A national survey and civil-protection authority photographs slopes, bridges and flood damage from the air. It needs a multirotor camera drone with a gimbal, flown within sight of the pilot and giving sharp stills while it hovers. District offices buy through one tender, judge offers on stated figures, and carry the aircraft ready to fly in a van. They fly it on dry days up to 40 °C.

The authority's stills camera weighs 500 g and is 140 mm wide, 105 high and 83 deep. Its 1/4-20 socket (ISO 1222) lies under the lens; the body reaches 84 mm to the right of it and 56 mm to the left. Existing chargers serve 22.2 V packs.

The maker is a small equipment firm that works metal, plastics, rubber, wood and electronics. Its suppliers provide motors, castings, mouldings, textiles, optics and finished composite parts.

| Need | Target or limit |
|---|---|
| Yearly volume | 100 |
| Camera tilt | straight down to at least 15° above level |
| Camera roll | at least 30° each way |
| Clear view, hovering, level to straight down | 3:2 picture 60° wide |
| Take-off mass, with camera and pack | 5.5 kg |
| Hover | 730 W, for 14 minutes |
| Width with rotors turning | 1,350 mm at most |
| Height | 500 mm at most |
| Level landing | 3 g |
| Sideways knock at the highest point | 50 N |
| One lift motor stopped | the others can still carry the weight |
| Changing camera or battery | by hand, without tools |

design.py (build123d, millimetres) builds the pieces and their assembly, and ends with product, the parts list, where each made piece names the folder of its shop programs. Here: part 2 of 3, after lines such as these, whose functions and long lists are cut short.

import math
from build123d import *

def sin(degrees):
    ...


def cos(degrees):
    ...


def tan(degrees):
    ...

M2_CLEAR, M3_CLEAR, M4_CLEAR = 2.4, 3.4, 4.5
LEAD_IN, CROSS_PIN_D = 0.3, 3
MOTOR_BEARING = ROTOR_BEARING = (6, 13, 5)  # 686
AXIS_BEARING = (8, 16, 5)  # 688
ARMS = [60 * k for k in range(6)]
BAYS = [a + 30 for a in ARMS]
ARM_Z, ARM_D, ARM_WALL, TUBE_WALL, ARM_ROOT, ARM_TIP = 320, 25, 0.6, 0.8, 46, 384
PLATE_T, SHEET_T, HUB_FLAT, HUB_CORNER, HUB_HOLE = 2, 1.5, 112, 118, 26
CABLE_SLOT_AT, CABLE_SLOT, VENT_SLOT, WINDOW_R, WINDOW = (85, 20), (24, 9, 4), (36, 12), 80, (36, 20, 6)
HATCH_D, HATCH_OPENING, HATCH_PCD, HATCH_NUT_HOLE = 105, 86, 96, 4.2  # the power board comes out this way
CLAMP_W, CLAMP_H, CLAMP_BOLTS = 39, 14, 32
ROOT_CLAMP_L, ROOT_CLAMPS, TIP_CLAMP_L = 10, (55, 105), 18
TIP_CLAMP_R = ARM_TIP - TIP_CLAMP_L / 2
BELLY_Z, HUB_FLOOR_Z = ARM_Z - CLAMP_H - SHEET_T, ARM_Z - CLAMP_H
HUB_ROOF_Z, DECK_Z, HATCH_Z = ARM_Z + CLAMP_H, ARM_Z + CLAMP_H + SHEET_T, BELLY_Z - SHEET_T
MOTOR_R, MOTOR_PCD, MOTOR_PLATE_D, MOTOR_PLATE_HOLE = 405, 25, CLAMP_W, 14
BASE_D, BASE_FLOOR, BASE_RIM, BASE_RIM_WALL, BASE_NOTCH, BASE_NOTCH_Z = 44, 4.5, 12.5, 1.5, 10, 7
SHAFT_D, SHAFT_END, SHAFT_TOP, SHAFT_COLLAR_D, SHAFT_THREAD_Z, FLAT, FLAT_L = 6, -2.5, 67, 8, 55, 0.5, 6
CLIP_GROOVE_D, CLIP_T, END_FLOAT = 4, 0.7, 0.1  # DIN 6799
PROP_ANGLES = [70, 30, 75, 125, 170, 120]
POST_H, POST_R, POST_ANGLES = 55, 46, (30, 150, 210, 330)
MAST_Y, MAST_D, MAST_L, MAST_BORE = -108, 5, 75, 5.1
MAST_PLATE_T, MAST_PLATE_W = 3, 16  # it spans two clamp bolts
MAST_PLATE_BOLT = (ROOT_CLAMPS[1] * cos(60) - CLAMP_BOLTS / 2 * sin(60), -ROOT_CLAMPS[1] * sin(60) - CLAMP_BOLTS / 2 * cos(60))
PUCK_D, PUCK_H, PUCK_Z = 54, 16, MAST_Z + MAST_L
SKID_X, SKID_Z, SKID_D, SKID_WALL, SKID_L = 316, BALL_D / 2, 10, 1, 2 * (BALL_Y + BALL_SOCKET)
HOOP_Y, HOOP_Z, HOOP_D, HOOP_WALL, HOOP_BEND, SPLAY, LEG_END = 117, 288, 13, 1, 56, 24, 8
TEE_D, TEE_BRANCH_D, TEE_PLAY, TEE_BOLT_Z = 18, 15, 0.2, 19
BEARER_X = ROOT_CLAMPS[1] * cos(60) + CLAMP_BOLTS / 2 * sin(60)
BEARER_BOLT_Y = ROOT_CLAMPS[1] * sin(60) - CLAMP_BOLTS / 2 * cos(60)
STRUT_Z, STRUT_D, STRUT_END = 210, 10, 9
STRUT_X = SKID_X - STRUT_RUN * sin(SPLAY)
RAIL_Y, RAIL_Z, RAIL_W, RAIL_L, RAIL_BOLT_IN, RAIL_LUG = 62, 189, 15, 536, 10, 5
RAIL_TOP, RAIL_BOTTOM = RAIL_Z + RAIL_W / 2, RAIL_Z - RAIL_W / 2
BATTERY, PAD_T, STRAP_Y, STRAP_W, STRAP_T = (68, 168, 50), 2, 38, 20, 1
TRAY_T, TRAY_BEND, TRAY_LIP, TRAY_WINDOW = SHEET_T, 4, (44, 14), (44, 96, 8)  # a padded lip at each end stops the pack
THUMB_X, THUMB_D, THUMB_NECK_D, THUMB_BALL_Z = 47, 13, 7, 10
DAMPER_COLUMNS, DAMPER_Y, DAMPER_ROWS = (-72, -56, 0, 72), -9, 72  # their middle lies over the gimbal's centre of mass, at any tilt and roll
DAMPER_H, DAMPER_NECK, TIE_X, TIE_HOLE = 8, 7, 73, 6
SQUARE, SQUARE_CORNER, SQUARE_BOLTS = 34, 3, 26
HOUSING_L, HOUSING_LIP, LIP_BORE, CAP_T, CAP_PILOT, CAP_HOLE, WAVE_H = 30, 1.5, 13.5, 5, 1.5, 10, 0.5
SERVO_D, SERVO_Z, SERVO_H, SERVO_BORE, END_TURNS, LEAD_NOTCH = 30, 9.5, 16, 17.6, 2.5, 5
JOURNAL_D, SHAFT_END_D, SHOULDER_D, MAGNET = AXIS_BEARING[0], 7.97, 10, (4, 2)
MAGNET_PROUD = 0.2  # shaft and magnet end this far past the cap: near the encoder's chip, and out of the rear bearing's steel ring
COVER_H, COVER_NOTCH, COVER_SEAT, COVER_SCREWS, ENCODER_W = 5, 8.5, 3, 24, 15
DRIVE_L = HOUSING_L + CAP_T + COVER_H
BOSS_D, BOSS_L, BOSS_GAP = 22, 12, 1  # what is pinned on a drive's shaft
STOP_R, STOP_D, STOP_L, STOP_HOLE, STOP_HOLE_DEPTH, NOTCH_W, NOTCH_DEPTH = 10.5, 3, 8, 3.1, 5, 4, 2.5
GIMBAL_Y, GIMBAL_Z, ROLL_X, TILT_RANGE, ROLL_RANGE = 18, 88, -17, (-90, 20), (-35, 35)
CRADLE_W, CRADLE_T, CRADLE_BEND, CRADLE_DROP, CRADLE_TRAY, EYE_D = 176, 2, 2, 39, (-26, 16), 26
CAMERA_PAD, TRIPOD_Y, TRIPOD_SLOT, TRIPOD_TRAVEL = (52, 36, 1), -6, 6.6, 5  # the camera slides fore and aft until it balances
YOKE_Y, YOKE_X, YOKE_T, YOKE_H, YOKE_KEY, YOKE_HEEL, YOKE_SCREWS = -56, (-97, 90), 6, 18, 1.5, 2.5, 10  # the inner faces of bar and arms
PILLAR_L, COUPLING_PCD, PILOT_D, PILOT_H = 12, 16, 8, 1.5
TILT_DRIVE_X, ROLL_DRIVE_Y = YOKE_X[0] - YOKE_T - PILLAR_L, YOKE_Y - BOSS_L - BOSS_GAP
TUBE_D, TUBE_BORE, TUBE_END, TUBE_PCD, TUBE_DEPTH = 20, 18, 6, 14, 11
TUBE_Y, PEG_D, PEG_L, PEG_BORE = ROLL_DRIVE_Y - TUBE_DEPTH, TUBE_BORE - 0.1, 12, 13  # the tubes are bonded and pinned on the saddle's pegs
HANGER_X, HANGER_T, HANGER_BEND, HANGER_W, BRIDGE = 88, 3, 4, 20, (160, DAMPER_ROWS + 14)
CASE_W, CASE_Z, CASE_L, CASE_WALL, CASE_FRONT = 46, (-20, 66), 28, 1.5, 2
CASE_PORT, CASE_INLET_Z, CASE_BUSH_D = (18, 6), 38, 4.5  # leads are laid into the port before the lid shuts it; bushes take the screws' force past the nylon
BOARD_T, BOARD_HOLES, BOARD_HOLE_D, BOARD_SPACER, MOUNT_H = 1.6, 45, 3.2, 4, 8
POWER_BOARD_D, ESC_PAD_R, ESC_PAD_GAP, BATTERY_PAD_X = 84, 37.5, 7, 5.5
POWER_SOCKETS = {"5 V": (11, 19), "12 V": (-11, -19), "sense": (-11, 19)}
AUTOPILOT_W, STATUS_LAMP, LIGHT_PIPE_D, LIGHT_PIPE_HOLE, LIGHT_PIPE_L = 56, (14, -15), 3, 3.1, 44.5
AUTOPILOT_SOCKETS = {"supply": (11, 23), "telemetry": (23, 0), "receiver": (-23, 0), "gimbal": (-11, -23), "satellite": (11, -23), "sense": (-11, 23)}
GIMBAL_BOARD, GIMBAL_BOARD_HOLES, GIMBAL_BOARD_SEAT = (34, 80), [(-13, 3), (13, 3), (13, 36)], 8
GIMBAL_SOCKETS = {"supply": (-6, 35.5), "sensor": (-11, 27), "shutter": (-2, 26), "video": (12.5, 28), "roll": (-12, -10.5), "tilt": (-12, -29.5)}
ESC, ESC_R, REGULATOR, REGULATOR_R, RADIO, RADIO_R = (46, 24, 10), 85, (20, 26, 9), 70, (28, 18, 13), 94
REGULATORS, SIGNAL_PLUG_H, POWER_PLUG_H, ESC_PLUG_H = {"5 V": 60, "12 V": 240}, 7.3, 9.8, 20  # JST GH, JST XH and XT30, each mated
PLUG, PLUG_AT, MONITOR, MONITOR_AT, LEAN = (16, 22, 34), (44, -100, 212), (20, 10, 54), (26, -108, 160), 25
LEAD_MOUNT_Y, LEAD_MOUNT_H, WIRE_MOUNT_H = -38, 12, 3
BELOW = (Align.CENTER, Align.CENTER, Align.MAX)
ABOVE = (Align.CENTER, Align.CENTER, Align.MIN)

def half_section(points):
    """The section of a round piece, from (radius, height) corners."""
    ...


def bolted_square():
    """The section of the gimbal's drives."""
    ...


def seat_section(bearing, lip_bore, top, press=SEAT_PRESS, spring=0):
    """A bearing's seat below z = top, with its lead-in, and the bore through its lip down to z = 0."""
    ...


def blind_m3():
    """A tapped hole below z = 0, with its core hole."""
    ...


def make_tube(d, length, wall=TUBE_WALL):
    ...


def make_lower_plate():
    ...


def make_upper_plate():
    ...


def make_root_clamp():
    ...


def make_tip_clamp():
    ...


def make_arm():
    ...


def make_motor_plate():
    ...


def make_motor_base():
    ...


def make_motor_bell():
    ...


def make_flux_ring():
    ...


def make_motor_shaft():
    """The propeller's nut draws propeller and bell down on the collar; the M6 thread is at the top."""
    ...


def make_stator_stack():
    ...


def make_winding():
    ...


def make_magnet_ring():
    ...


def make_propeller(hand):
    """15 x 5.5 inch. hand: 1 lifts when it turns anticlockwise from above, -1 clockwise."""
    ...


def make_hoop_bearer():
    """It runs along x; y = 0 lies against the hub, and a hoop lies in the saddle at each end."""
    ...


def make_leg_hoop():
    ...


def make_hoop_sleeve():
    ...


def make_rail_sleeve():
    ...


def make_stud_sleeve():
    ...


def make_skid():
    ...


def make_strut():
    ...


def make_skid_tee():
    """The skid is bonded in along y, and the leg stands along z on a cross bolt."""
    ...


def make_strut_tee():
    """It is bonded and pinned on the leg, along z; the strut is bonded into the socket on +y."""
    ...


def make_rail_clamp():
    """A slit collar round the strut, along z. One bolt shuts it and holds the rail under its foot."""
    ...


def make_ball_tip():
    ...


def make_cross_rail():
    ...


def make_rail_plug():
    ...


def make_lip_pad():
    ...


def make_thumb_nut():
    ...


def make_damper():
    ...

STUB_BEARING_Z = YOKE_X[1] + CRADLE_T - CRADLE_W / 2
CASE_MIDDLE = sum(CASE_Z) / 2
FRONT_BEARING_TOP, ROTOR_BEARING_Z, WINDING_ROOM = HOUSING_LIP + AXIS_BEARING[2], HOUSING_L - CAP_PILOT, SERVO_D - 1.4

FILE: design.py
def drive_body():
    """What the two drives' housings share: the seats of bearing, stator and cap lie in one bore."""
    bore = [(WINDING_ROOM / 2, FRONT_BEARING_TOP), (WINDING_ROOM / 2, SERVO_Z), (SERVO_D / 2, SERVO_Z), (SERVO_D / 2, HOUSING_L - LEAD_IN), (SERVO_D / 2 + LEAD_IN, HOUSING_L)]
    with BuildPart() as body:
        with BuildSketch():
            RectangleRounded(SQUARE, SQUARE, SQUARE_CORNER)
        extrude(amount=HOUSING_L)
        revolve(half_section([(0, FRONT_BEARING_TOP)] + bore + [(0, HOUSING_L)]), Axis.Z, mode=Mode.SUBTRACT)
        revolve(seat_section(AXIS_BEARING, LIP_BORE, FRONT_BEARING_TOP), Axis.Z, mode=Mode.SUBTRACT)
        with Locations((SQUARE / 2, 0, HOUSING_L)):
            Box(SQUARE / 2, LEAD_NOTCH, LEAD_NOTCH, align=BELOW, mode=Mode.SUBTRACT)
        with Locations((-STOP_R, 0, 0)):
            Cylinder(STOP_HOLE / 2, STOP_HOLE_DEPTH, align=ABOVE, mode=Mode.SUBTRACT)
    return body.part


def make_drive_housing():
    """The tilt drive's housing."""
    with BuildPart() as housing:
        add(drive_body())
        with GridLocations(SQUARE_BOLTS, SQUARE_BOLTS, 2, 2):
            Hole(M3_CLEAR / 2)
        with BuildSketch(Plane.XZ):  # the screw that locks the stator
            with Locations((0, SERVO_Z + SERVO_H / 2)):
                Circle(1.5)
        extrude(amount=-SQUARE, mode=Mode.SUBTRACT)
    return housing.part


def make_saddle():
    """The roll drive's housing, with a peg on each side for the hanger's tubes"""
    hole = blind_m3()
    with BuildPart() as saddle:
        with BuildSketch(Plane.XZ.offset(SQUARE / 2)):
            with Locations((0, TUBE_DEPTH)):
                Circle(PEG_D / 2)
                Circle(PEG_BORE / 2, mode=Mode.SUBTRACT)
        extrude(amount=PEG_L)
        with Locations((0, -(SQUARE + PEG_L) / 2, 0)):
            Hole(CROSS_PIN_D / 2, HOUSING_L)
        mirror(about=Plane.XZ)
        add(drive_body())
        with Locations((0, 0, HOUSING_L)):
            with GridLocations(SQUARE_BOLTS, SQUARE_BOLTS, 2, 2):
                add(hole, mode=Mode.SUBTRACT)
        with BuildSketch(Plane.YZ):  # the screw that locks the stator
            with Locations((0, SERVO_Z + SERVO_H / 2)):
                Circle(1.5)
        extrude(amount=-SQUARE, mode=Mode.SUBTRACT)
    return saddle.part


CAP_PILOT_D = SERVO_D - 0.03


def make_drive_cap():
    """Its pilot centres the rear bearing, whose outer ring slides in an H7 seat against a wave washer."""
    with BuildPart() as cap:
        extrude(bolted_square(), CAP_T)
        Cylinder(CAP_PILOT_D / 2, CAP_T + CAP_PILOT, align=ABOVE)
        chamfer(cap.edges().sort_by(Axis.Z)[-1], LEAD_IN)
        revolve(seat_section(ROTOR_BEARING, CAP_HOLE, CAP_T + CAP_PILOT, press=0, spring=WAVE_H), Axis.Z, mode=Mode.SUBTRACT)
        with GridLocations(0, COVER_SCREWS, 1, 2):
            Hole(1)
    return cap.part


def cover_outline(play=0):
    """Its corners are cut away, so that the drive's screws bear on metal."""
    with BuildSketch() as outline:
        Rectangle(SQUARE + 2 * play, SQUARE + 2 * play)
        with GridLocations(SQUARE, SQUARE, 2, 2):
            RectangleRounded(2 * (COVER_NOTCH - play), 2 * (COVER_NOTCH - play), 4.5 - play, mode=Mode.SUBTRACT)
    return outline.sketch


def make_encoder_cover():
    with BuildPart() as cover:
        extrude(cover_outline(), COVER_H)
        with BuildSketch():
            Rectangle(ENCODER_W + 0.4, ENCODER_W + 0.4)
            Rectangle(SQUARE, 4, align=(Align.MIN, Align.CENTER))
        extrude(amount=COVER_H - 1.5, mode=Mode.SUBTRACT)
        with Locations((0, 0, COVER_H)):
            with GridLocations(0, COVER_SCREWS, 1, 2):
                CounterBoreHole(M2_CLEAR / 2, 2.2, COVER_H - COVER_SEAT)
    return cover.part


ROTOR_SHAFT_Z = (-BOSS_GAP - BOSS_L, HOUSING_L + CAP_T + MAGNET_PROUD)
MAGNET_Z, MAGNET_POCKET = ROTOR_SHAFT_Z[1] - MAGNET[1], MAGNET[0] + 0.1
ROTOR_SHAFT_FRONT = [(SHAFT_END_D / 2 - LEAD_IN, ROTOR_SHAFT_Z[0]), (SHAFT_END_D / 2, ROTOR_SHAFT_Z[0] + LEAD_IN), (SHAFT_END_D / 2, HOUSING_LIP - LEAD_IN), (JOURNAL_D / 2, HOUSING_LIP),
                     (JOURNAL_D / 2, FRONT_BEARING_TOP), (SHOULDER_D / 2, FRONT_BEARING_TOP)]
ROTOR_SHAFT_BACK = [(ROTOR_BEARING[0] / 2 - LEAD_IN, ROTOR_SHAFT_Z[1]), (ROTOR_BEARING[0] / 2, ROTOR_SHAFT_Z[1] - LEAD_IN), (ROTOR_BEARING[0] / 2, ROTOR_BEARING_Z),
                    (SHOULDER_D / 2 - 1, ROTOR_BEARING_Z), (SHOULDER_D / 2, ROTOR_BEARING_Z - 1)]


def make_rotor_shaft():
    """Its shoulders are shut in between the two bearings. It carries the rotor, the encoder's magnet and, by a cross pin, the link that it turns."""
    with BuildPart() as shaft:
        revolve(half_section([(0, ROTOR_SHAFT_Z[0])] + ROTOR_SHAFT_FRONT + ROTOR_SHAFT_BACK[::-1] + [(0, ROTOR_SHAFT_Z[1])]), Axis.Z)
        with Locations((0, 0, MAGNET_Z)):
            Cylinder(MAGNET_POCKET / 2, MAGNET[1], align=ABOVE, mode=Mode.SUBTRACT)
        with Locations((0, 0, -BOSS_GAP - BOSS_L / 2)):
            Cylinder(CROSS_PIN_D / 2, BOSS_D, rotation=(90, 0, 0), mode=Mode.SUBTRACT)
    return shaft.part


def make_servo_stator():
    with BuildPart() as stator:
        with Locations((0, 0, SERVO_Z + SERVO_H / 2)):
            Cylinder(SERVO_D / 2 - 0.02, SERVO_H)
            Cylinder(WINDING_ROOM / 2 - 0.5, SERVO_H + 2 * END_TURNS)
            Hole(SERVO_BORE / 2)
    return stator.part


def make_servo_rotor():
    d = SERVO_BORE - 0.8
    return make_tube(d, SERVO_H, (d - SHOULDER_D) / 2 - 0.02)


def make_sensor_module(width):
    """A small square board with one chip."""
    with BuildPart() as module:
        Box(width, width, 1, align=ABOVE)
        Box(5, 5, 2, align=ABOVE)
    return module.part


# ---------------------------------------------------------------- other bought units

def make_camera():
    """It stands on z = 0, over its tripod socket."""
    with BuildPart() as camera:
        with BuildSketch(Plane.XZ.offset(24)) as back:
            with Locations((-56, 0)):
                Rectangle(140, 77, align=Align.MIN)
            fillet(back.vertices().group_by(Axis.Y)[-1], 14)
            fillet(back.vertices().group_by(Axis.Y)[0], 5)
        extrude(amount=-45)
        fillet(camera.faces().filter_by(Axis.Y).edges(), 3)
        with Locations((64, 21, 2)):  # grip
            add(make_pack((34, 32, 62), 11))
        with BuildSketch(Plane.XY.offset(72)):  # finder
            with Locations((0, 2)):
                RectangleRounded(66, 50, 6)
        with BuildSketch(Plane.XY.offset(105)):
            with Locations((0, -4)):
                RectangleRounded(36, 36, 6)
        loft()
        with Locations((0, -20, 89)):  # eyepiece
            Box(30, 11, 18)
        with Locations((0, -25.5, 89)):
            Box(18, 4, 10, mode=Mode.SUBTRACT)
        with Locations((-4, -24, 32)):  # screen
            Box(76, 2, 52)
        with Locations((58, -24, 28)):  # thumb wheel
            Cylinder(12, 3, rotation=(90, 0, 0))
        for x, d, top in ((45, 20, 86), (65, 14, 83), (-42, 16, 81)):  # dials
            with Locations((x, -3, top)):
                Cylinder(d / 2, 14, align=BELOW)
        with BuildSketch(Plane.XY.offset(42)):  # lens
            Polygon((0, 19), (34, 19), (34, 29), (31, 29), (31, 35), (33, 36), (33, 49), (31, 50), (31, 57), (27, 57), (24, 53), (0, 55), align=None)
        revolve(axis=Axis((0, 0, 42), (0, 1, 0)))
        Cylinder(6.35 / 2, 7, align=ABOVE, mode=Mode.SUBTRACT)
    return camera.part


def make_pack(size, edge=1.5):
    """A wrapped or cased unit, standing on z = 0."""
    with BuildPart() as pack:
        Box(*size, align=ABOVE)
        fillet(pack.edges(), edge)
    return pack.part


def make_transmitter(size, aerial_d, aerial_l):
    with BuildPart() as radio:
        add(make_pack(size))
        with BuildSketch(Plane.YZ.offset(size[0] / 2)):
            with Locations((0, size[2] / 2)):
                Circle(aerial_d / 2)
        extrude(amount=aerial_l)
        fillet(radio.edges().sort_by(Axis.X)[-1], aerial_d / 3)
    return radio.part


def make_speed_controller():
    with BuildPart() as controller:
        add(make_pack(ESC))
        with BuildSketch(Plane.XY.offset(ESC[2])):  # XT30 supply plug
            RectangleRounded(5.2, 10.4, 1.5)
        extrude(amount=ESC_PLUG_H)
    return controller.part


def make_tie_mount(height, lead_d):
    """Its tie grips two leads that run along x at this height."""
    with BuildPart() as mount:
        Box(2 * lead_d + 7, 2 * lead_d + 7, 1, align=ABOVE)
        with BuildSketch(Plane.YZ):
            Rectangle(lead_d + 1, height, align=(Align.CENTER, Align.MIN))
            with Locations((0, height)):
                SlotCenterToCenter(lead_d, lead_d + 2.2)
                SlotCenterToCenter(lead_d, lead_d + 0.2, mode=Mode.SUBTRACT)
        extrude(amount=1.8, both=True)
    return mount.part


def make_light_pipe(length):
    with BuildPart() as pipe:
        Cylinder(LIGHT_PIPE_D / 2, length, align=BELOW)
        Cylinder(LIGHT_PIPE_D, 0.6, align=ABOVE)
    return pipe.part


def make_battery_strap():
    height = BATTERY[2] + PAD_T + TRAY_T
    with BuildPart() as strap:
        with BuildSketch(Plane.XZ) as loop:
            with Locations((0, -STRAP_T)):
                Rectangle(BATTERY[0] + 2 * STRAP_T, height + 2 * STRAP_T, align=(Align.CENTER, Align.MIN))
            fillet(loop.vertices().group_by(Axis.Y)[-1], 3 + STRAP_T)
            with BuildSketch(mode=Mode.SUBTRACT) as inside:
                Rectangle(BATTERY[0], height, align=(Align.CENTER, Align.MIN))
                fillet(inside.vertices().group_by(Axis.Y)[-1], 3)
        extrude(amount=STRAP_W / 2, both=True)
    return strap.part


def make_arm_grommet():
    r = ARM_D / 2 - ARM_WALL + 0.02
    with BuildPart() as grommet:
        revolve(half_section([(7, 0), (r - 1.5, 0), (r - 1.5, -5), (r - 0.5, -5), (r, -4), (r, 0), (ARM_D / 2, 0), (ARM_D / 2 - 0.5, 1.5), (7, 1.5)]), Axis.Z)
    return grommet.part


def make_grommet(hole, sheet, wall):
    r = hole / 2
    with BuildPart() as grommet:
        revolve(half_section([(r - wall, -1), (r + 1, -1), (r + 1, 0), (r, 0), (r, sheet), (r + 1, sheet), (r + 1, sheet + 1), (r - wall, sheet + 1)]), Axis.Z)
    return grommet.part


def make_edging(length, width, radius):
    """It lines a slot or window of the hub where leads pass."""
    lip = 0.6
    with BuildPart() as edging:
        with BuildSketch(Plane.XY.offset(-lip)):
            RectangleRounded(length + 2, width + 2, radius + 1)
            RectangleRounded(length - 2 * lip, width - 2 * lip, radius - lip, mode=Mode.SUBTRACT)
        extrude(amount=SHEET_T + 2 * lip)
        with BuildSketch():
            Rectangle(2 * length, 2 * width)
            RectangleRounded(length, width, radius, mode=Mode.SUBTRACT)
        extrude(amount=SHEET_T, mode=Mode.SUBTRACT)
    return edging.part


def make_cable_tie():
    """Round the yoke's bar, which runs along z, and the leads on top of it."""
    with BuildPart() as tie:
        with BuildSketch():
            with Locations((0, 2)):
                RectangleRounded(YOKE_T + 2, YOKE_H + 6, 1.5)
                Rectangle(YOKE_T, YOKE_H + 4, mode=Mode.SUBTRACT)
            with Locations((0, -YOKE_H / 2 - 2.5)):
                Rectangle(4, 4)
        extrude(amount=1.25, both=True)
    return tie.part


def make_rubber_mount():
    with BuildPart() as mount:
        Cylinder(3.5, MOUNT_H, align=ABOVE)
        Cylinder(1.5, 6, align=BELOW)
        with Locations((0, 0, MOUNT_H)):
            Hole(1.5, 4.5)
    return mount.part


# ---------------------------------------------------------------- circuit boards

def make_power_board():
    with BuildPart() as board:
        with BuildSketch():
            Circle(POWER_BOARD_D / 2)
            with GridLocations(2 * BATTERY_PAD_X, 0, 2, 1):  # plated holes for the heavy leads
                Circle(2.2, mode=Mode.SUBTRACT)
            with PolarLocations(ESC_PAD_R, len(BAYS), BAYS[0]):
                with GridLocations(0, ESC_PAD_GAP, 1, 2):
                    Circle(1.1, mode=Mode.SUBTRACT)
            with GridLocations(BOARD_HOLES, BOARD_HOLES, 2, 2):
                Circle(BOARD_HOLE_D / 2, mode=Mode.SUBTRACT)
        extrude(amount=BOARD_T)
    return board.part


def make_autopilot_board():
    with BuildPart() as board:
        with BuildSketch():
            RectangleRounded(AUTOPILOT_W, AUTOPILOT_W, 4)
            with GridLocations(BOARD_HOLES, BOARD_HOLES, 2, 2):
                Circle(BOARD_HOLE_D / 2, mode=Mode.SUBTRACT)
        extrude(amount=BOARD_T)
    return board.part


def make_gimbal_board():
    with BuildPart() as board:
        with BuildSketch():
            RectangleRounded(*GIMBAL_BOARD, 1.5)
            with Locations(*GIMBAL_BOARD_HOLES):
                Circle(BOARD_HOLE_D / 2, mode=Mode.SUBTRACT)
        extrude(amount=BOARD_T)
    return board.part


# ---------------------------------------------------------------- standard parts

def make_cap_screw(d, length):
    head_d, key = {2: (3.8, 1.5), 3: (5.5, 2.5), 4: (7, 3)}[d]  # ISO 4762
    with BuildPart() as screw:
        revolve(half_section([(0, -length), (d / 2, -length), (d / 2, 0), (head_d / 2, 0), (head_d / 2, 0.9 * d), (head_d / 2 - 0.1 * d, d), (0, d)]), Axis.Z)
        with BuildSketch(Plane.XY.offset(d)):
            RegularPolygon(key / 2, 6, major_radius=False)
        extrude(amount=-0.55 * d, mode=Mode.SUBTRACT)
    return screw.part


def make_button_screw(d, length):
    head_d, head_h, key = {3: (5.7, 1.65, 2), 4: (7.6, 2.2, 2.5)}[d]  # ISO 7380
    with BuildPart() as screw:
        with BuildSketch(Plane.XZ):
            with BuildLine():
                Polyline((0.65 * key, head_h), (0, head_h), (0, -length), (d / 2, -length), (d / 2, 0), (head_d / 2, 0), (head_d / 2, 0.25))
                RadiusArc((head_d / 2, 0.25), (0.65 * key, head_h), -0.6 * head_d)
            make_face()
        revolve(axis=Axis.Z)
        with BuildSketch(Plane.XY.offset(head_h)):
            RegularPolygon(key / 2, 6, major_radius=False)
        extrude(amount=-0.6 * head_h, mode=Mode.SUBTRACT)
    return screw.part


def make_tapping_screw(d, length):
    head_r, head_h = 0.95 * d, 0.8 * d  # pan head, for plastics
    with BuildPart() as screw:
        revolve(half_section([(0, -length), (0.2, -length), (d / 2, head_h - length), (d / 2, 0), (head_r, 0), (head_r, head_h / 2), (0.65 * d, head_h), (0, head_h)]), Axis.Z)
        with BuildSketch(Plane.XY.offset(head_h)):
            Rectangle(d, 0.5)
            Rectangle(0.5, d)
        extrude(amount=-1, mode=Mode.SUBTRACT)
    return screw.part


def make_set_screw(length):
    with BuildPart() as screw:  # ISO 4026 M3
        revolve(half_section([(0, -length), (1.1, -length), (1.5, 0.4 - length), (1.5, 0), (0, 0)]), Axis.Z)
        with BuildSketch():
            RegularPolygon(0.75, 6, major_radius=False)
        extrude(amount=-1.5, mode=Mode.SUBTRACT)
    return screw.part


def make_camera_screw():
    with BuildPart() as screw:
        Cylinder(6, 9, align=ABOVE)
        chamfer(screw.edges().sort_by(Axis.Z)[-1], 1)
        with PolarLocations(6.3, 12):
            Cylinder(0.8, 9, align=ABOVE, mode=Mode.SUBTRACT)
        Cylinder(6.35 / 2, 7.5, align=BELOW)
    return screw.part


def make_lock_nut(d):
    flats, hex_h, height = {3: (5.5, 2.4, 4), 6: (10, 5.2, 7)}[d]  # ISO 10511
    with BuildPart() as nut:
        with BuildSketch():
            RegularPolygon(flats / 2, 6, major_radius=False)
        extrude(amount=hex_h)
        with Locations((0, 0, hex_h)):
            Cone(0.47 * flats, 0.4 * flats, height - hex_h, align=ABOVE)
        Cylinder(d / 2, height, align=ABOVE, mode=Mode.SUBTRACT)
    return nut.part


def make_clinch_nut():
    with BuildPart() as nut:
        revolve(half_section([(1.5, -0.9), (HATCH_NUT_HOLE / 2, -0.9), (HATCH_NUT_HOLE / 2, 0), (3.15, 0), (3.15, 1.5), (1.5, 1.5)]), Axis.Z)
    return nut.part


def make_pillar(length):
    with BuildPart() as pillar:
        with BuildSketch():
            RegularPolygon(2.75, 6, major_radius=False)
            Circle(1.5, mode=Mode.SUBTRACT)
        extrude(amount=length)
    return pillar.part


def make_pin(d, length):
    with BuildPart() as pin:
        Cylinder(d / 2, length, align=ABOVE)
    return pin.part


def make_e_clip():
    with BuildPart() as clip:
        with BuildSketch():
            Circle(4.5)
            Circle(CLIP_GROOVE_D / 2, mode=Mode.SUBTRACT)
            Rectangle(5, 3.3, align=(Align.MIN, Align.CENTER), mode=Mode.SUBTRACT)
        extrude(amount=CLIP_T)
    return clip.part


def make_bearing(bore, outside, width):
    """The inner ring, and the outer ring with its shields."""
    a, b = bore / 2, outside / 2
    race, rim = a + 0.32 * (b - a), b - 0.28 * (b - a)
    with BuildPart() as inner:
        revolve(half_section([(a + 0.2, 0), (race, 0), (race, width), (a + 0.2, width), (a, width - 0.2), (a, 0.2)]), Axis.Z)
    with BuildPart() as outer:
        half = [(race + 0.05, 0.25), (rim, 0.25), (rim, 0), (b - 0.2, 0), (b, 0.2)]
        revolve(half_section(half + [(r, width - z) for r, z in half[::-1]]), Axis.Z)
    return inner.part, outer.part


# ---------------------------------------------------------------- places

X, Y, Z = Vector(1, 0, 0), Vector(0, 1, 0), Vector(0, 0, 1)
SIDES = (-1, 1)


def at(origin, z, x=None):
    return Plane(origin=origin, x_dir=x, z_dir=z).location


def spot(place, x=0, y=0, z=0):
    return (place * Pos(x, y, z)).position


def way(place, x=0, y=0, z=0):
    return spot(place, x, y, z) - place.position


def corners(pitch):
    return [(i * pitch / 2, j * pitch / 2) for i in SIDES for j in SIDES]


def ring(d, count, first=0):
    return [(d / 2 * cos(first + 360 * k / count), d / 2 * sin(first + 360 * k / count)) for k in range(count)]


def behind(place, grip):
    """The nut's place for a bolt at this one."""
    return place * at((0, 0, -grip), -Z, X)


arms = [Rot(0, 0, a) * Pos(0, 0, ARM_Z) for a in ARMS]
bays = [Rot(0, 0, a) * Pos(0, 0, ARM_Z) for a in BAYS]
motors = [arm * Pos(MOTOR_R, 0, CLAMP_H + PLATE_T) for arm in arms]
rotors = [Pos(motor.position) * Rot(0, 0, a) for motor, a in zip(motors, PROP_ANGLES)]
clamp_bolts = [arm * Pos(r, s * CLAMP_BOLTS / 2, CLAMP_H + SHEET_T) for arm in arms for r in ROOT_CLAMPS for s in SIDES]
hub_bolts = [p for p in clamp_bolts if abs(abs(p.position.X) - BEARER_X) > 1]
hub_heads = [p * Pos(0, 0, MAST_PLATE_T if abs(p.position.Y - MAST_PLATE_BOLT[1]) < 1 else 0) for p in hub_bolts]
bearer_bolts = [Pos(i * BEARER_X, j * BEARER_BOLT_Y, DECK_Z) for i in SIDES for j in SIDES]
tip_bolts = [arm * Pos(TIP_CLAMP_R, s * CLAMP_BOLTS / 2, CLAMP_H + PLATE_T) for arm in arms for s in SIDES]
lined_slots = [Rot(0, 0, a) * Pos(CABLE_SLOT_AT[0], s * CABLE_SLOT_AT[1], z) for z in (BELLY_Z, HUB_ROOF_Z) for a, s in ((0, -1), (180, -1), (240, 1))]
posts = [Rot(0, 0, a) * Pos(POST_R, 0, DECK_Z) for a in POST_ANGLES]
power_board, autopilot = Pos(0, 0, BELLY_Z + BOARD_SPACER), Pos(0, 0, DECK_Z + MOUNT_H)
board_bolts = [power_board * Pos(x, y, BOARD_T) for x, y in corners(BOARD_HOLES)]
regulators = {rail: Rot(0, 0, a) * Pos(REGULATOR_R, 0, DECK_Z) for rail, a in REGULATORS.items()}
telemetry, receiver = (Rot(0, 0, a) * Pos(RADIO_R, 0, BELLY_Z - RADIO[2]) for a in (0, 180))
plug, monitor = Pos(PLUG_AT) * Rot(0, LEAN, 0), Pos(MONITOR_AT) * Rot(0, -LEAN, 0)

hoops = [Rot(0, 0, a) * Pos(0, -HOOP_Y, HOOP_Z) for a in (0, 180)]
hoop_screws = [hoop * at((s * BEARER_X, -HOOP_D / 2, 0), -Y) for hoop in hoops for s in SIDES]
legs = [Pos(i * SKID_X, j * HOOP_Y, SKID_Z) * Rot(0, -i * SPLAY, 0) * Rot(0, 0, 90 + 90 * j) for i in SIDES for j in SIDES]
tee_bolts = [leg * at((0, -TEE_D / 2 - 0.5, TEE_BOLT_Z), -Y) for leg in legs]
rail_clamps = [Pos(i * STRUT_X, j * RAIL_Y, STRUT_Z) * Rot(0, 0, 90 - 90 * i) for i in SIDES for j in SIDES]
rail_bolts = [clamp * at((-RAIL_BOLT_IN, 0, RAIL_BOTTOM - STRUT_Z), -Z, Y) for clamp in rail_clamps]
tray_bolts = [Pos(i * THUMB_X, j * RAIL_Y, RAIL_TOP + TRAY_T) for i in SIDES for j in SIDES]

gimbal = Pos(0, GIMBAL_Y, GIMBAL_Z)
drives = [gimbal * at((TILT_DRIVE_X, 0, 0), -X, -Z), gimbal * at((ROLL_X, ROLL_DRIVE_Y, 0), -Y, Z)]
shafts = [drives[0], drives[1] * Rot(0, 0, 90)]
tubes = [gimbal * at((ROLL_X + s * SQUARE / 2, TUBE_Y, 0), X * s, Z) for s in SIDES]
cross_pins = [p * at((0, -TUBE_D / 2, z), Y) for places, z in ((shafts, -BOSS_GAP - BOSS_L / 2), (tubes, PEG_L / 2)) for p in places]
yoke_arms = [gimbal * at((x + s * YOKE_T, 0, 0), X * -s, -Y) for s, x in zip(SIDES, YOKE_X)]
idler = gimbal * at((CRADLE_W / 2 - CRADLE_T, 0, 0), X, Y)
axis_bearings = [*(p * Pos(0, 0, HOUSING_LIP) for p in drives), idler * Pos(0, 0, STUB_BEARING_Z)]
roll_case = gimbal * at((ROLL_X, ROLL_DRIVE_Y - HOUSING_L - CAP_T, 0), -Y, X)
gimbal_board = roll_case * Pos(0, CASE_MIDDLE, GIMBAL_BOARD_SEAT)
video = roll_case * at((CASE_W / 2, 18, CASE_L / 2), X, -Y)
lead_mount = at((0, LEAD_MOUNT_Y, HATCH_Z), -Z, Y)
wire_mounts = [at((-25, -RAIL_Y - RAIL_W / 2, RAIL_Z), -Y, -X), gimbal * at((-HANGER_X, TUBE_Y - 4, 44), X, -Z)]
cable_ties = [gimbal * at((x, YOKE_Y - YOKE_T / 2, 0), X, Y) for x in (-90, -44)]


# ---------------------------------------------------------------- wiring

def cable(d, colour, *points):
    """A lead through points on the frame, or (body, point) pairs; it leaves each the way that a smooth curve would."""
    pairs = [(p[0], Vector(p[1])) if isinstance(p, tuple) and len(p) == 2 else ("frame", Vector(p)) for p in points]
    steps = [b[1] - a[1] for a, b in zip(pairs, pairs[1:])]
    ways = [steps[0], *(a / a.length ** 2 + b / b.length ** 2 for a, b in zip(steps, steps[1:])), steps[-1]]
    return {"d": d, "finish": f"{colour} plastic", "through": [[body, [round(v, 2) for v in p], [round(v, 3) for v in w.normalized()]] for (body, p), w in zip(pairs, ways)]}


def on(body, *points):
    return [(body, spot(gimbal, *p)) for p in points]


def into(board, socket, rise=3, height=SIGNAL_PLUG_H):
    return [spot(board, *socket, BOARD_T + height + rise), spot(board, *socket, BOARD_T + height)]


def tied(mount, height, across):
    return [spot(mount, x, across, height) for x in (-5, 0, 5)]


def over_board(socket, height, *by):
    """Under the roll case's lid, and down into a plug."""
    x, y = GIMBAL_SOCKETS[socket]
    return [*[spot(gimbal_board, *p, BOARD_T + height + 6) for p in (*by, (x, y + 6))], spot(gimbal_board, x, y + 1.8, BOARD_T + height + 4.2), *into(gimbal_board, (x, y), 0.5, height)]


def into_case(socket, x, height=SIGNAL_PLUG_H, by=()):
    """Down through the roll case's port at this x."""
    return [spot(roll_case, x, CASE_Z[1] + up, CASE_L - CASE_PORT[1] / 2) for up in (2, -2)] + over_board(socket, height, *by)


def over_roll(k, x):
    """Through the inner tie on the yoke as its k-th lead, and in a slack loop over the roll drive to the case's port."""
    y, z = YOKE_Y - YOKE_T / 2 + 1.2 * (-1) ** k, YOKE_H / 2 + 1 + 2 * (k // 2)
    return [*on("roll", (-48, y, z), (-41, y, z)), *on("frame", (-27 + 2 * k, -66, 24), (-40 + 2 * k, -80, 46), (ROLL_X + x - 6, -98, 70), (ROLL_X + x, -118, 77))]


def over_tilt(k):
    """From beside the camera, in an arch that the tray swings under, down to the yoke's bar."""
    return [*on("tilt", (-78 + 3 * k, 2, 9)), *on("roll", (-78 + 3 * k, -6, 34), (-76 + 3 * k, -32, 46), (-69 + 3 * k, -55, 32))]


def motor_leads(arm, bay):
    turn, esc_z, esc_end = 42 * tan(15), ESC[2] / 2 - CLAMP_H, ESC_R + ESC[0] / 2
    for k, colour in zip((-1, 0, 1), ("red", "black", "blue")):
        v, sag = 3 * k, 4 * k
        yield cable(2.5, colour, *[spot(arm, MOTOR_R + x, v, z) for x, z in ((16, 29), (20, 25.5), (26, 23.5), (35, 13), (27, sag), (5, sag - 7), (-16, 0), (-26, 0))], spot(arm, ARM_ROOT + 6, v, 3),
                    *[spot(arm, 42 - (turn - v) * sin(a), turn - (turn - v) * cos(a), 3) for a in (0, 50, 100, 150)],
                    *[spot(bay, r, -v - aside, 5) for r, aside in ((66, 8.5), (ESC_R, 11))], *[spot(bay, r, -v, z) for r, z in ((esc_end + 1, esc_z + 16), (esc_end + 9, esc_z + 8), (esc_end + 1, esc_z), (esc_end, esc_z))])


def esc_leads(bay, socket):
    """The supply pair loops up through the window to its plug, with the slack to pull it."""
    top, pad = ESC[2] + ESC_PLUG_H - CLAMP_H, power_board.position.Z + BOARD_T - ARM_Z
    loop = [(ESC_R - 9.5 + 9.5 * cos(a), top + 1 + 9.5 * sin(a)) for a in range(0, 181, 45)]
    for s, colour in zip(SIDES, ("black", "red")):
        yield cable(3, colour, *[spot(bay, r, 2.5 * s, z) for r, z in ((ESC_R, top), *loop, (66, 9), (63, 2), (56, -1), (47, -1.5), (40.5, -4))], spot(bay, ESC_PAD_R, s * ESC_PAD_GAP / 2, pad + 0.5))
    yield cable(1.6, "white", *[spot(bay, r, 6.5, z) for r, z in ((72, ESC[2] - CLAMP_H), (72, 18), (62, 38), (46, 45))], *into(autopilot, socket))


def battery_leads():
    end = -BATTERY[1] / 2
    for s, colour in zip(SIDES, ("red", "black")):
        pad = -s * BATTERY_PAD_X
        yield cable(5.5, colour, (14 + 4 * s, end, 242), (14 + 4 * s, end - 3, 242), (5 + 5 * s, -116 + 2 * s, 237), (6 * s, -128 + 3 * s, 220), (24, -121 + 4 * s, 203), spot(plug, 0, 5 * s, -1), spot(plug, 0, 5 * s))
        yield cable(5.5, colour, spot(plug, 0, 5 * s, PLUG[2]), spot(plug, 0, 5 * s, PLUG[2] + 2), (53, -95 + 4 * s, 266), (38 - 3 * s, -80 + 2 * s, 286), (pad + 8, -62, 290),
                    *tied(lead_mount, LEAD_MOUNT_H, pad / 2), (pad, -15, 290), (pad, 0, BELLY_Z + 1), spot(power_board, pad))
    for k in range(-3, 4):  # the balance lead: a wire from each end of each of the six cells
        x = 1.5 * k - 8
        yield cable(1.3, "white", (x, end, 226), (x, end - 2, 226), (x + 5, -101, 222), spot(monitor, 2.5 * k, 0, MONITOR[2] + 2), spot(monitor, 2.5 * k, 0, MONITOR[2]))


def deck_leads():
    low = DECK_Z + 4
    for rail, a in REGULATORS.items():
        yield cable(2, "red", *into(power_board, POWER_SOCKETS[rail], 1, POWER_PLUG_H)[::-1], *[spot(Rot(0, 0, a), r, 0, z) for r, z in ((14, 324), (6, 333), (13, low), (24, low), (REGULATOR_R - REGULATOR[0] / 2, low))])
    yield cable(2, "red", *[spot(regulators["5 V"], x, 7, z) for x, z in ((-10, 5), (-13, 5), (-22, 16), (-34, 26))], *into(autopilot, AUTOPILOT_SOCKETS["supply"]))
    yield cable(2, "black", *into(power_board, POWER_SOCKETS["sense"], 1)[::-1], (-7, 12, 324), (-4, 6, 333), (-7, 14, low), (-11, 30, low), (-11, 39, 350), (-11, 31, 360), *into(autopilot, AUTOPILOT_SOCKETS["sense"]))
    for radio, socket in ((telemetry, "telemetry"), (receiver, "receiver")):
        yield cable(2, "black", *[spot(radio, *p) for p in ((-8, -9, 4), (-8, -12, 4), (-10, -20, 13), (-14, -20, 47), (-32, -12, 68), (-60, -2, 72))], *into(autopilot, AUTOPILOT_SOCKETS[socket]))
    yield cable(2.5, "#7a2a18", *[(x, MAST_Y, z) for x, z in ((PUCK_D / 2, PUCK_Z + 4), (PUCK_D / 2 + 1, PUCK_Z + 4), (33, 419), (10, 397), (4.5, 380))], (10, MAST_Y + 3, 352), (12, -98, DECK_Z + 6), (13, -92, DECK_Z + 2), (13, -80, DECK_Z + 2), (11, -50, 350), (11, -32, 361),
                *into(autopilot, AUTOPILOT_SOCKETS["satellite"]))
    for y, x, tip_x, tip_z in ((-5, -138, -170, 204), (0, -104, -150, 172), (5, -76, -142, 164)):  # the receiver's aerials
        yield cable(1, "grey", spot(receiver, -2 * y, 0, 0), spot(receiver, -2 * y, 0, -2), (x, -30, 274), (x - 20, -72, 232), (tip_x, -80, tip_z))

def gimbal_leads():
    starts = [[spot(regulators["12 V"], *p) for p in ((6, 13, 6), (6, 14, 6), (8, 20, 0))], [*into(autopilot, AUTOPILOT_SOCKETS["gimbal"])[::-1], (-13, -35, 363), (-18, -66, 353), spot(arms[4], 82, 20, 16)]]
    for k, (start, colour) in enumerate(zip(starts, ("red", "black"))):
        down, slack = ([(x, y + 2 * k, z + k) for x, y, z in run] for run in (((-5, -86, 294), (24, -93, 284), (38, -87, 258), (38, -86, 222), (37, -87.5, 204), (32, -87, 192), (8, -79, 189)),
                                                                              ((-60, -80, 187), (-79, -80, 172), (-83, -69, 152))))
        yield cable(1.6, colour, *start, spot(arms[4], 78 + 4 * k, 20, -17), *down, *tied(wire_mounts[0], WIRE_MOUNT_H, 1.6 * k - 0.8), *slack, *tied(wire_mounts[1], WIRE_MOUNT_H, 1.6 * k - 0.8),
                    *on("frame", (-79, -88 + 2 * k, 25), (-58, -106 + 2 * k, 33), (-44, -124 + 2 * k, 62), (-33, -129 + 2 * k, 76 + 2 * k)), *into_case("supply", -5.5 + 2 * k, POWER_PLUG_H))
    notch = HOUSING_L - LEAD_NOTCH + 1.5
    yield cable(2, "black", *[("roll", spot(drives[0], x, 0, notch)) for x in (WINDING_ROOM / 2 - 0.5, 19)],
                *on("roll", (-138, -9, -25), (-124, -26, -16), (-111, -44, 7), (-102, -56, 12), (-93, -59, 10.5), (-87, -59, 10.5)), *over_roll(0, 1.5), *into_case("tilt", 1.5, POWER_PLUG_H, by=[(1.5, 20), (-4, -10)]))
    yield cable(2, "black", *[spot(drives[1], x, 0, notch) for x in (WINDING_ROOM / 2 - 0.5, 29)], *[spot(roll_case, x, CASE_INLET_Z, z) for x, z in ((-1, -1), (-7, 4.5), (-14, 4.5), (-19.3, 9), (-19.3, 16))],
                *over_board("roll", POWER_PLUG_H, (-14, 6)))
    yield cable(1, "grey", *[("roll", spot(drives[0], x, 0, z)) for x, z in ((7, DRIVE_L - 3), (18, DRIVE_L - 3), (22, DRIVE_L - 7), (18, notch + 1), (WINDING_ROOM / 2 - 0.5, notch + 1))])  # each encoder's wires join its motor's
    yield cable(1, "grey", *[spot(roll_case, x, y, z) for x, y, z in ((0, 7, 2), (0, 16, 2.7), (0, 24, 4), (-7, CASE_INLET_Z, 4.5))])
    yield cable(1.2, "black", *on("tilt", (-84.5, TRIPOD_Y, -17), (-83, TRIPOD_Y, -12)), *over_tilt(1), *over_roll(1, -7.5), *into_case("sensor", -7.5))
    yield cable(1.2, "black", *on("tilt", (-56, 0, -12), (-60, 0, -12), (-69, 1, -5)), *over_tilt(2), *over_roll(2, -1), *into_case("shutter", -1))
    yield cable(1.6, "black", *on("tilt", (-56, 0, -3), (-59, 0, -3), (-66, 1, 1)), *over_tilt(3), *over_roll(3, 0)[:3], *on("frame", (-22, -78, 48), (4, -96, 52)), *[spot(video, x, 4, 3.5) for x in (-20, -13)])
    yield cable(1.2, "red", *[spot(video, x, -4, 3.5) for x in (-13, -42)], spot(roll_case, 17, CASE_Z[1] + 9, 22), *into_case("video", 7))
    for s in SIDES:  # slack loops of coated steel cord round both damper plates; their crimped sleeves are left out
        yield cable(1.5, "grey", *[(s * (TIE_X + x), DAMPER_Y, RAIL_BOTTOM + z) for x, z in ((0, 4), (0, 12), (5.5, 17), (11, 12), (11, -3), (5.5, -8), (0, -3), (0, 4))])


# ---------------------------------------------------------------- order of assembly

def named(piece, count, first=1):
    return [f"{piece}-{first + k}" for k in range(count)]


def numbered(n, *pieces):
    return [f"{piece}-{n}" for piece in pieces]


def put(copies, source=None, travel=60):
    step = {"put": [copies] if isinstance(copies, str) else copies}
    return step if source is None else {**step, "from": [round(v, 6) for v in source], "travel": travel}


def group(name, steps, source, travel):
    return [{"group": name, "steps": steps}, put(f"@{name}", source, travel)]


def bolted(kind, places, first=1):
    return [put(f"{kind} {part}-{first + k}", way(p, z=s), 55 if s > 0 else 12) for k, p in enumerate(places) for part, s in (("bolt", 1), ("nut", -1))]


def bearing(kind, n):
    return numbered(n, f"{kind} bearing outer", f"{kind} bearing inner")


def propeller(n):
    return f"Propeller CCW-{(n + 1) // 2}" if n % 2 else f"Propeller CW-{n // 2}"


def motor_case(n):
    return [*numbered(n, "Motor base", "Stator stack", "Winding"), *named("Motor bearing outer", 2, 2 * n - 1)]


def motor_rotor(n):
    return [*numbered(n, "Motor shaft", "Shaft clip", "Motor bell", "Bell screw", "Flux ring", "Magnet ring"), *named("Motor bearing inner", 2, 2 * n - 1)]


def motor_steps(n):
    return [put(motor_case(n) + motor_rotor(n)), put(f"Motor plate-{n}", -Z), put(named("Motor screw", 4, 4 * n - 3), -Z)]


def undercarriage_steps():
    steps = [put("Leg hoop-1"), put(named("Hoop bearer", 2), Y), put("Leg hoop-2", Y),
             *[put(named(piece, 2, first), side) for piece in ("Hoop sleeve", "Hoop screw") for first, side in ((1, -Y), (3, Y))]]
    for n in (1, 2):
        near, far, down = 2 * n - 1, 2 * n, way(legs[2 * n - 1], z=-1)
        steps += group(f"strut {n}", [put(f"Strut-{n}"), *[put(f"{piece}-{k}", side, 100) for piece in ("Rail clamp", "Strut tee") for k, side in ((near, -Y), (far, Y))]], down, 240)
        steps += group(f"skid {n}", [put(f"Skid-{n}"), *[put(f"{piece}-{k}", side, 150) for piece in ("Skid tee", "Ball tip") for k, side in ((near, -Y), (far, Y))]], down, 40)
    steps += bolted("Tee", tee_bolts) + [put(f"Strut pin-{n}", way(leg, y=-1), 30) for n, leg in enumerate(legs, 1)]
    for n in (1, 2):
        steps += group(f"rail {n}", [put(f"Cross rail-{n}"), put(named("Rail sleeve", 2, 2 * n - 1), Z), put(named("Stud sleeve", 2, 2 * n - 1), -Z),
                                     put(f"Rail plug-{n}", -X), put(f"Rail plug-{n + 2}", X)], -Z, 220)
    return steps + bolted("Rail", rail_bolts) + [put("Wire mount-1", -Y, 20), put("Battery tray-1", Z, 140), put(named("Tray bolt", 4), Z), put(["Battery pad-1", *named("Lip pad", 2)], Z, 140)]


def drive_steps(n, housing):
    back = way(drives[n - 1], z=1)
    return [put(housing), put(f"Stop pin-{n}", -back), put(bearing("Axis", n), back), put(f"Servo stator-{n}", back), put(f"Stator screw-{n}", way(shafts[n - 1], y=1)),
            *group(f"servo rotor {n}", [put(f"Rotor shaft-{n}"), put(f"Servo rotor-{n}", back), put(bearing("Rotor", n), back), put(f"Encoder magnet-{n}", back)], back, 60),
            *group(f"cap {n}", [put(f"Drive cap-{n}"), put(f"Wave washer-{n}", -back)], back, 20),
            *group(f"cover {n}", [put(f"Encoder cover-{n}"), put(f"Encoder-{n}", -back)], back, 20), put(named("Cover screw", 2, 2 * n - 1), back)]


def gimbal_steps():
    roll = [*drive_steps(2, "Saddle-1"), put("Short tube-1", -X), put("Long tube-1", X), put(named("Cross pin", 2, 3), Y), put("Yoke bar-1", Y), put("Cross pin-2", Z),
            put("Roll case-1", -Y), put(named("Case bush", 4), -Y), put(named("Case washer", 4), -Y), put(named("Saddle screw", 4), -Y),
            put("Gimbal board-1", -Y), put(named("Case screw", 3), -Y), put("Video transmitter-1", X)]
    tilt = [*drive_steps(1, "Drive housing-1"), put("Coupling-1", X), put("Cross pin-1", Y), put(named("Drive pillar", 4), X), put("Drive arm-1", X), put(named("Drive screw", 4), -X),
            put("Cradle-1", X), put(named("Cradle screw", 4), X, 20), put("Idler stub-1", -X, 40), put("Idler spacer-1", X), put("Camera sensor-1", X, 20), put("Camera pad-1", Z)]
    return [put("Damper plate-1"), put([*named("Damper", 8), *named("Plate grommet", 2)], Z), put("Gimbal hanger-1", Z, 140), put(named("Hanger grommet", 2), Z),
            *group("roll drive", roll, -Z, 100), put(named("Tube screw", 4), -X), put(named("Tube screw", 4, 5), X), put("Wire mount-2", X, 20),
            *group("tilt drive", tilt, -X, 240), put(named("Yoke screw", 2), -X),
            *group("idler", [put("Idler arm-1"), put(bearing("Axis", 3), -X)], X, 50), put(named("Yoke screw", 2, 3), X), put("Tilt collar-1", X), put("Tilt nut-1", X),
            {"put": named("Cable tie", 2), "in_place": "tied"}, put("Case lid-1", -Y), put([*named("Lid screw", 6), "Lid light pipe-1"], -Y)]


def assembly_steps():
    hatch = [put("Belly hatch-1"), put("Hub grommet-1", Z), put("Lead mount-1", -Z), put(named("Board spacer", 4), Z), put("Power board-1", Z), *bolted("Board", board_bolts)]
    steps = [put("Lower plate-1"), put([*named("Hatch nut", 3), *named("Slot edging", 3)], Z), *group("hatch", hatch, -Z, 40), put(named("Hatch screw", 3), -Z),
             put(named("Speed controller", 6), Z), put(["Telemetry radio-1", "Control receiver-1"], -Z), put(named("Root clamp", 12), Z)]  # the hub is wired while it is open
    for n, arm in enumerate(arms, 1):
        steps += group(f"arm {n}", [put(f"Arm-{n}"), put(f"Arm grommet-{2 * n - 1}", way(arm, x=-1)), put(f"Arm grommet-{2 * n}", way(arm, x=1))], Z, 40)
    deck = [put("Upper plate-1"), put(["Hub grommet-2", *named("Slot edging", 3, 4), *named("Window edging", 6)], Z), put(named("Rubber mount", 4), Z), put(named("Mount nut", 4), -Z),
            put("Mast plate-1", Z), put([*named("Canopy post", 4), "Mast foot-1"], Z), put([*named("Post screw", 4), "Mast screw-1"], -Z)]
    steps += [put(named("Root clamp", 12, 13), Z), *group("deck", deck, Z, 40), put(named("Hub bolt", 20), Z), put(named("Hub nut", 20), -Z),
              *group("undercarriage", undercarriage_steps(), -Z, 60), *bolted("Bearer", bearer_bolts), put(named("Tip clamp", 6, 7), Z)]
    for n in range(1, 7):
        steps += group(f"motor {n}", motor_steps(n), Z, 40)
    return steps + [
        put(named("Tip bolt", 12), Z), put(named("Tip clamp", 6), -Z), put(named("Tip nut", 12), -Z),
        put(["Autopilot board-1", "Avionics regulator-1", "Gimbal regulator-1"], Z, 80), put(named("Autopilot screw", 4), Z), put("Canopy-1", Z, 80), put([*named("Canopy screw", 4), "Light pipe-1"], Z),
        put("Mast-1", Z), put("Antenna seat-1", Z), put("Satellite receiver-1", Z),
        *group("gimbal", gimbal_steps(), -Z, 220), put(named("Thumb nut", 4), -Z, 20),
        put("Camera-1", Y, 200), put("Camera screw-1", -Z), {"put": ["Battery-1"], "path": [[0, 0, TRAY_LIP[1]], [0, -260, 0]]},
        {"put": named("Battery strap", 2), "in_place": "threaded"}, put(["Battery plug-1", "Cell monitor-1"], -Y, 160),
        put([propeller(n) for n in range(1, 7)], Z), put(named("Propeller washer", 6), Z), put(named("Propeller nut", 6), Z)]


# ---------------------------------------------------------------- the product

BLACK_ANODISED, GREEN_ANODISED = "#222725 anodised aluminium", "#8fbe3c anodised aluminium"
MADE = {  # material and finish: pieces
    ("phenolic laminate", "#1c1f1e plastic"): ["Case lid"],
    ("aluminium 6061-T6", BLACK_ANODISED): ["Lower plate", "Upper plate", "Belly hatch", "Root clamp", "Tip clamp", "Motor plate", "Mast plate", "Antenna seat", "Hoop bearer", "Leg hoop", "Rail clamp", "Cross rail",
                                            "Battery tray", "Thumb nut", "Damper plate", "Short tube", "Long tube", "Saddle", "Drive housing", "Drive cap", "Yoke bar", "Drive arm", "Idler arm"],
    ("aluminium 6061-T6", "aluminium"): ["Coupling", "Hoop sleeve", "Rail sleeve", "Stud sleeve"],
    ("aluminium 7075-T6", BLACK_ANODISED): ["Arm", "Mast", "Strut"],
    ("aluminium 7075-T6", "aluminium"): ["Skid"],
    ("aluminium 5052-H32", BLACK_ANODISED): ["Gimbal hanger", "Cradle"],
    ("stainless steel 303", "stainless steel"): ["Rotor shaft", "Idler stub", "Tilt collar"],
    ("brass C360", "brass"): ["Mast foot"],
    ("ABS", "#262b2b plastic"): ["Canopy"],
    ("PA12", "black plastic"): ["Skid tee", "Strut tee", "Roll case", "Encoder cover"],
    ("rubber EPDM", "black rubber"): ["Ball tip", "Camera pad"],
    ("foam", "black rubber"): ["Battery pad", "Lip pad"],
    ("FR4", "green plastic"): ["Power board", "Autopilot board", "Gimbal board"],
}
# Screws in tapped metal go in with medium threadlocker, which is not listed as a join; thumb nuts and tripod screw stay dry
# The canopy's screws bear on ABS, so they go in dry too, and a nylon patch on each keeps it tight
# No clamp's slit closes, so the torque sets its grip: rail bolts 0.5 N m, hub, bearer and tip bolts 0.9 N m, each over its nut's running torque
STANDARD = {
    "ISO4762 M3x55": ["Drive screw"], "ISO4762 M3x45": ["Bearer bolt"], "ISO4762 M3x40": ["Hub bolt", "Rail bolt"], "ISO4762 M3x35": ["Tip bolt"], "ISO4762 M3x16": ["Saddle screw"],
    "ISO4762 M2x8": ["Cover screw"], "ISO7380 M3x5": ["Autopilot screw"], "ISO7380 M3x6": ["Motor screw", "Hatch screw"], "ISO7380 M3x8": ["Post screw", "Canopy screw", "Cradle screw", "Tube screw"],
    "ISO7380 M3x12": ["Board bolt", "Mast screw", "Yoke screw"], "ISO7380 M3x25": ["Tee bolt"], "ISO7380 M4x20": ["Hoop screw"], "ISO7380 M4x30": ["Tray bolt"],
    "ISO4026 M3x3": ["Stator screw"], "TAPPING 2.2x8": ["Lid screw"], "TAPPING 2.9x9.5": ["Case screw"],
    "ISO10511 M3": ["Hub nut", "Bearer nut", "Tip nut", "Board nut", "Mount nut", "Tee nut", "Rail nut"], "ISO7040 M6": ["Propeller nut", "Tilt nut"],
    "ISO7089 M3": ["Case washer"], "ISO7089 M6": ["Propeller washer"], "CLINCH M3": ["Hatch nut"],
    **{f"BEARING {size}": [f"{kind} bearing inner", f"{kind} bearing outer"] for kind, size in (("Axis", 688), ("Rotor", 686))},
}
BLACK_FASTENERS = ["Tip bolt", "Tip nut", "Hoop screw", "Canopy screw", "Tee bolt", "Tee nut", "Rail bolt", "Tube screw", "Yoke screw", "Propeller nut", "Propeller washer", "Tilt nut"]


def unit(name, finish, material, grams, **more):
    return {"bought": name, "finish": finish, "material": material, "grams": grams, **more}


def thread(d, pitch, start, end, male=False, x=0, y=0):
    return {"male": male, "d": d, "pitch": pitch, "from": [x, y, start], "to": [x, y, end]}


LIFT_MOTOR = "brushless outrunner motor 4610, 12 slots, 14 poles, 320 rpm/V, 22.2 V 400 W, balanced, with M6 shaft"
SERVO_MOTOR = "frameless brushless torque motor 30 x 16, 14 poles, 12 V, 5.6 ohm, 0.15 N m at 1 A, 0.27 N m at 1.8 A"
UNITS = {
    "Motor base": unit(LIFT_MOTOR, GREEN_ANODISED, "aluminium 6061-T6", 29, threads=[thread(3, 0.5, 0, BASE_FLOOR, x=x, y=y) for x, y in ring(MOTOR_PCD, 4, 45)]),
    "Stator stack": unit(LIFT_MOTOR, "steel", "electrical steel M270-35A", 55),
    "Winding": unit(LIFT_MOTOR, "copper", "copper", 23),
    "Motor bearing outer": unit(LIFT_MOTOR, "steel", "steel", 2.9),
    "Motor bearing inner": unit(LIFT_MOTOR, "steel", "steel", 1),
    "Motor shaft": unit(LIFT_MOTOR, "stainless steel", "stainless steel 420", 16.4, threads=[thread(SHAFT_D, 1, SHAFT_TOP, SHAFT_THREAD_Z, male=True)]),
    "Shaft clip": unit(LIFT_MOTOR, "blackened steel", "steel", 0.2),
    "Motor bell": unit(LIFT_MOTOR, GREEN_ANODISED, "aluminium 6061-T6", 20.6),
    "Bell screw": unit(LIFT_MOTOR, "blackened steel", "steel", 0.3),
    "Flux ring": unit(LIFT_MOTOR, "black paint", "steel", 26.3),
    "Magnet ring": unit(LIFT_MOTOR, "nickel", "steel", 14.5),
    "Propeller CCW": unit("carbon propeller 15 x 5.5 inch, anticlockwise", "#23282b plastic", "carbon fibre", 25),
    "Propeller CW": unit("carbon propeller 15 x 5.5 inch, clockwise", "#23282b plastic", "carbon fibre", 25),
    "Speed controller": unit("brushless speed controller 6S 25 V 35 A, with XT30 supply plug and bullet sockets", "#2a48b0 plastic", "PVC", 35),
    "Avionics regulator": unit("step-down regulator module, 25 V to 5 V 3 A", "black plastic", "PVC", 10),
    "Gimbal regulator": unit("step-down regulator module, 25 V to 12 V 5 A", "black plastic", "PVC", 12),
    "Satellite receiver": unit("GNSS receiver with compass on one serial line, 5 V", "#2b302e plastic", "ABS", 30),
    "Telemetry radio": unit("telemetry radio 920 MHz with stub aerial, 5 V", "black plastic", "ABS", 20),
    "Control receiver": unit("radio control receiver 2.4 GHz, 5 V", "black plastic", "ABS", 11),
    "Video transmitter": unit("video transmitter 5.8 GHz with stub aerial, 12 V 2 W", "black plastic", "ABS", 12),
    "Battery": unit("lithium polymer battery 6S 22.2 V 10 Ah 25C, with balance lead", "#2a2c2c plastic", "PVC", 1400),
    "Battery plug": unit("anti-spark battery connector, mated pair, 90 A, 120 A for seconds", "red plastic", "PA6", 18),
    "Cell monitor": unit("cell monitor plug with low-voltage alarm, 6S", "white plastic", "ABS", 10),
    "Battery strap": unit("hook-and-loop strap 20 x 300", "black fabric", "fabric", 5),
    "Camera": unit("stills camera with lens, remote release socket and its own battery", "#1f2220 plastic", "PC", 500, threads=[thread(6.35, 1.27, 0, 7)]),
    "Camera screw": unit("knurled tripod screw 1/4-20 x 7.5", "blackened steel", "steel", 8, threads=[thread(6.35, 1.27, 0, -7.5, male=True)]),
    "Servo stator": unit(SERVO_MOTOR, "copper", "steel", 42),
    "Servo rotor": unit(SERVO_MOTOR, "nickel", "steel", 16),
    "Wave washer": unit("bearing preload wave washer 12.8 x 10.6, 1.2 free, 20 N at 0.5", "steel", "spring steel", 0.1),
    "Encoder": unit("absolute magnetic encoder module AS5048A, 12 bit PWM output, 3.3 V", "green plastic", "FR4", 1),
    "Encoder magnet": unit("disc magnet 4 x 2, NdFeB N35H, magnetised across its diameter", "nickel", "steel", 0.2),
    "Cross pin": unit("slotted spring pin ISO 8752, 3 x 20", "blackened steel", "steel", 0.7),
    "Strut pin": unit("slotted spring pin ISO 8752, 3 x 18", "blackened steel", "steel", 0.6),
    "Stop pin": unit("hardened dowel pin ISO 8734, 3 x 8", "steel", "steel", 0.45),
    "Idler spacer": unit("steel spacer 10.5 x 8.1 x 2", "steel", "steel", 0.55),
    "Case bush": unit("steel spacer 4.5 x 3.2 x 2", "steel", "steel", 0.12),
    "Light pipe": unit("panel light pipe 3 x 44.5, with a flat head of 6", "clear", "PC", 0.4),
    "Lid light pipe": unit("panel light pipe 3 x 19, with a flat head of 6", "clear", "PC", 0.2),
    "Lead mount": unit("self-adhesive stand-off mount 18 x 18 with its tie", "black plastic", "PA6", 0.8),
    "Wire mount": unit("self-adhesive mount 10 x 10 with its tie", "black plastic", "PA6", 0.2),
    "Cable tie": unit("cable tie 2.5 x 100", "black plastic", "PA6", 0.2),
    "Camera sensor": unit("inertial sensor module MPU-6050, 3.3 V", "black plastic", "FR4", 1),
    "Damper": unit("gimbal damper ball 14 x 8, for 7 mm holes and a load of 6 N", "black rubber", "rubber", 1.1),
    "Arm grommet": unit("tube grommet for a 24 mm bore", "black rubber", "rubber", 1.1),
    "Hub grommet": unit("open grommet for a 26 mm hole", "black rubber", "rubber", 1),
    "Plate grommet": unit("open grommet for a 6 mm hole in 1.5 mm sheet", "black rubber", "rubber", 0.1),
    "Hanger grommet": unit("open grommet for a 6 mm hole in 3 mm sheet", "black rubber", "rubber", 0.15),
    "Slot edging": unit("grommet strip for 1.5 mm sheet, 59 long", "black rubber", "rubber", 0.2),
    "Window edging": unit("grommet strip for 1.5 mm sheet, 102 long", "black rubber", "rubber", 0.4),
    "Rubber mount": unit("anti-vibration mount M3, 7 x 8, male and female", "black rubber", "rubber", 1.2, threads=[thread(3, 0.5, 0, -6, male=True), thread(3, 0.5, MOUNT_H, MOUNT_H - 4.5)]),
    "Rail plug": unit("tube end plug 15 x 15", "black plastic", "LDPE", 1),
    "Board spacer": unit("nylon spacer 6 x 3.2 x 4", "white plastic", "PA6", 0.1),
    "Canopy post": unit("aluminium hexagon standoff M3 x 55", BLACK_ANODISED, "aluminium 6061-T6", 3, threads=[thread(3, 0.5, 0, 10), thread(3, 0.5, POST_H, POST_H - 10)]),
    "Drive pillar": unit("aluminium spacer 6 x 3.2 x 12", BLACK_ANODISED, "aluminium 6061-T6", 0.7),
}

if __name__ == "__main__":
    arm_tube, root_clamp, tip_clamp, arm_grommet, hub_grommet = make_arm(), make_root_clamp(), make_tip_clamp(), make_arm_grommet(), make_grommet(HUB_HOLE, SHEET_T, 2)
    motor_plate, motor_base, motor_bell, flux_ring, motor_shaft = make_motor_plate(), make_motor_base(), make_motor_bell(), make_flux_ring(), make_motor_shaft()
    stator_stack, winding, magnet_ring, shaft_clip, ccw, cw = make_stator_stack(), make_winding(), make_magnet_ring(), make_e_clip(), make_propeller(1), make_propeller(-1)
    bearer, hoop, skid, strut, skid_tee, strut_tee = make_hoop_bearer(), make_leg_hoop(), make_skid(), make_strut(), make_skid_tee(), make_strut_tee()
    ball_tip, rail_clamp, cross_rail, rail_plug, thumb_nut, damper = make_ball_tip(), make_rail_clamp(), make_cross_rail(), make_rail_plug(), make_thumb_nut(), make_damper()
    slot_edging, window_edging, plate_grommet, hanger_grommet = make_edging(*CABLE_SLOT), make_edging(*WINDOW), make_grommet(TIE_HOLE, SHEET_T, 1), make_grommet(TIE_HOLE, HANGER_T, 1)
    cap, cover, wave_washer, case_washer, cable_tie = make_drive_cap(), make_encoder_cover(), make_tube(12.8, WAVE_H, 1.1), make_tube(7, 0.5, 1.9), make_cable_tie()
    rotor_shaft, servo_stator, servo_rotor, encoder, magnet = make_rotor_shaft(), make_servo_stator(), make_servo_rotor(), make_sensor_module(ENCODER_W), make_pin(*MAGNET)
    controller, regulator, strap, mount, spacer, washer = make_speed_controller(), make_pack(REGULATOR), make_battery_strap(), make_rubber_mount(), make_tube(6, BOARD_SPACER, 1.4), make_tube(12, 1.6, 2.8)
    post, pillar, nut, big_nut, stud_sleeve = make_pillar(POST_H), make_tube(6, PILLAR_L, 1.4), make_lock_nut(3), make_lock_nut(6), make_stud_sleeve()
    cross_pin, strut_pin, stop_pin = make_tube(CROSS_PIN_D, TUBE_D, 0.6), make_tube(CROSS_PIN_D, TEE_D, 0.6), make_pin(STOP_D, STOP_L)
    hoop_sleeve, rail_sleeve, case_bush, clinch_nut, wire_mount = make_hoop_sleeve(), make_rail_sleeve(), make_tube(CASE_BUSH_D, CASE_FRONT, 0.65), make_clinch_nut(), make_tie_mount(WIRE_MOUNT_H, 1.6)
    motor_rings, axis_rings, rotor_rings = make_bearing(*MOTOR_BEARING), make_bearing(*AXIS_BEARING), make_bearing(*ROTOR_BEARING)
    cap_m3, button_m3 = {n: make_cap_screw(3, n) for n in (16, 35, 40, 45, 55)}, {n: make_button_screw(3, n) for n in (5, 6, 8, 12, 25)}
    button_m4, set_m3, cap_m2 = {n: make_button_screw(4, n) for n in (20, 30)}, {n: make_set_screw(n) for n in (3, 6)}, make_cap_screw(2, 8)
    lid_screw, case_screw, lip_pad = make_tapping_screw(2.2, 8), make_tapping_screw(2.9, 9.5), make_lip_pad()

    assembly = Compound(children=[
        Pos(0, 0, BELLY_Z) * make_lower_plate(),  # Lower plate-1
        Pos(0, 0, HUB_ROOF_Z) * make_upper_plate(),  # Upper plate-1
        *[Pos(0, 0, z) * hub_grommet for z in (HATCH_Z, HUB_ROOF_Z)],  # Hub grommet
        *[p * slot_edging for p in lined_slots],  # Slot edging
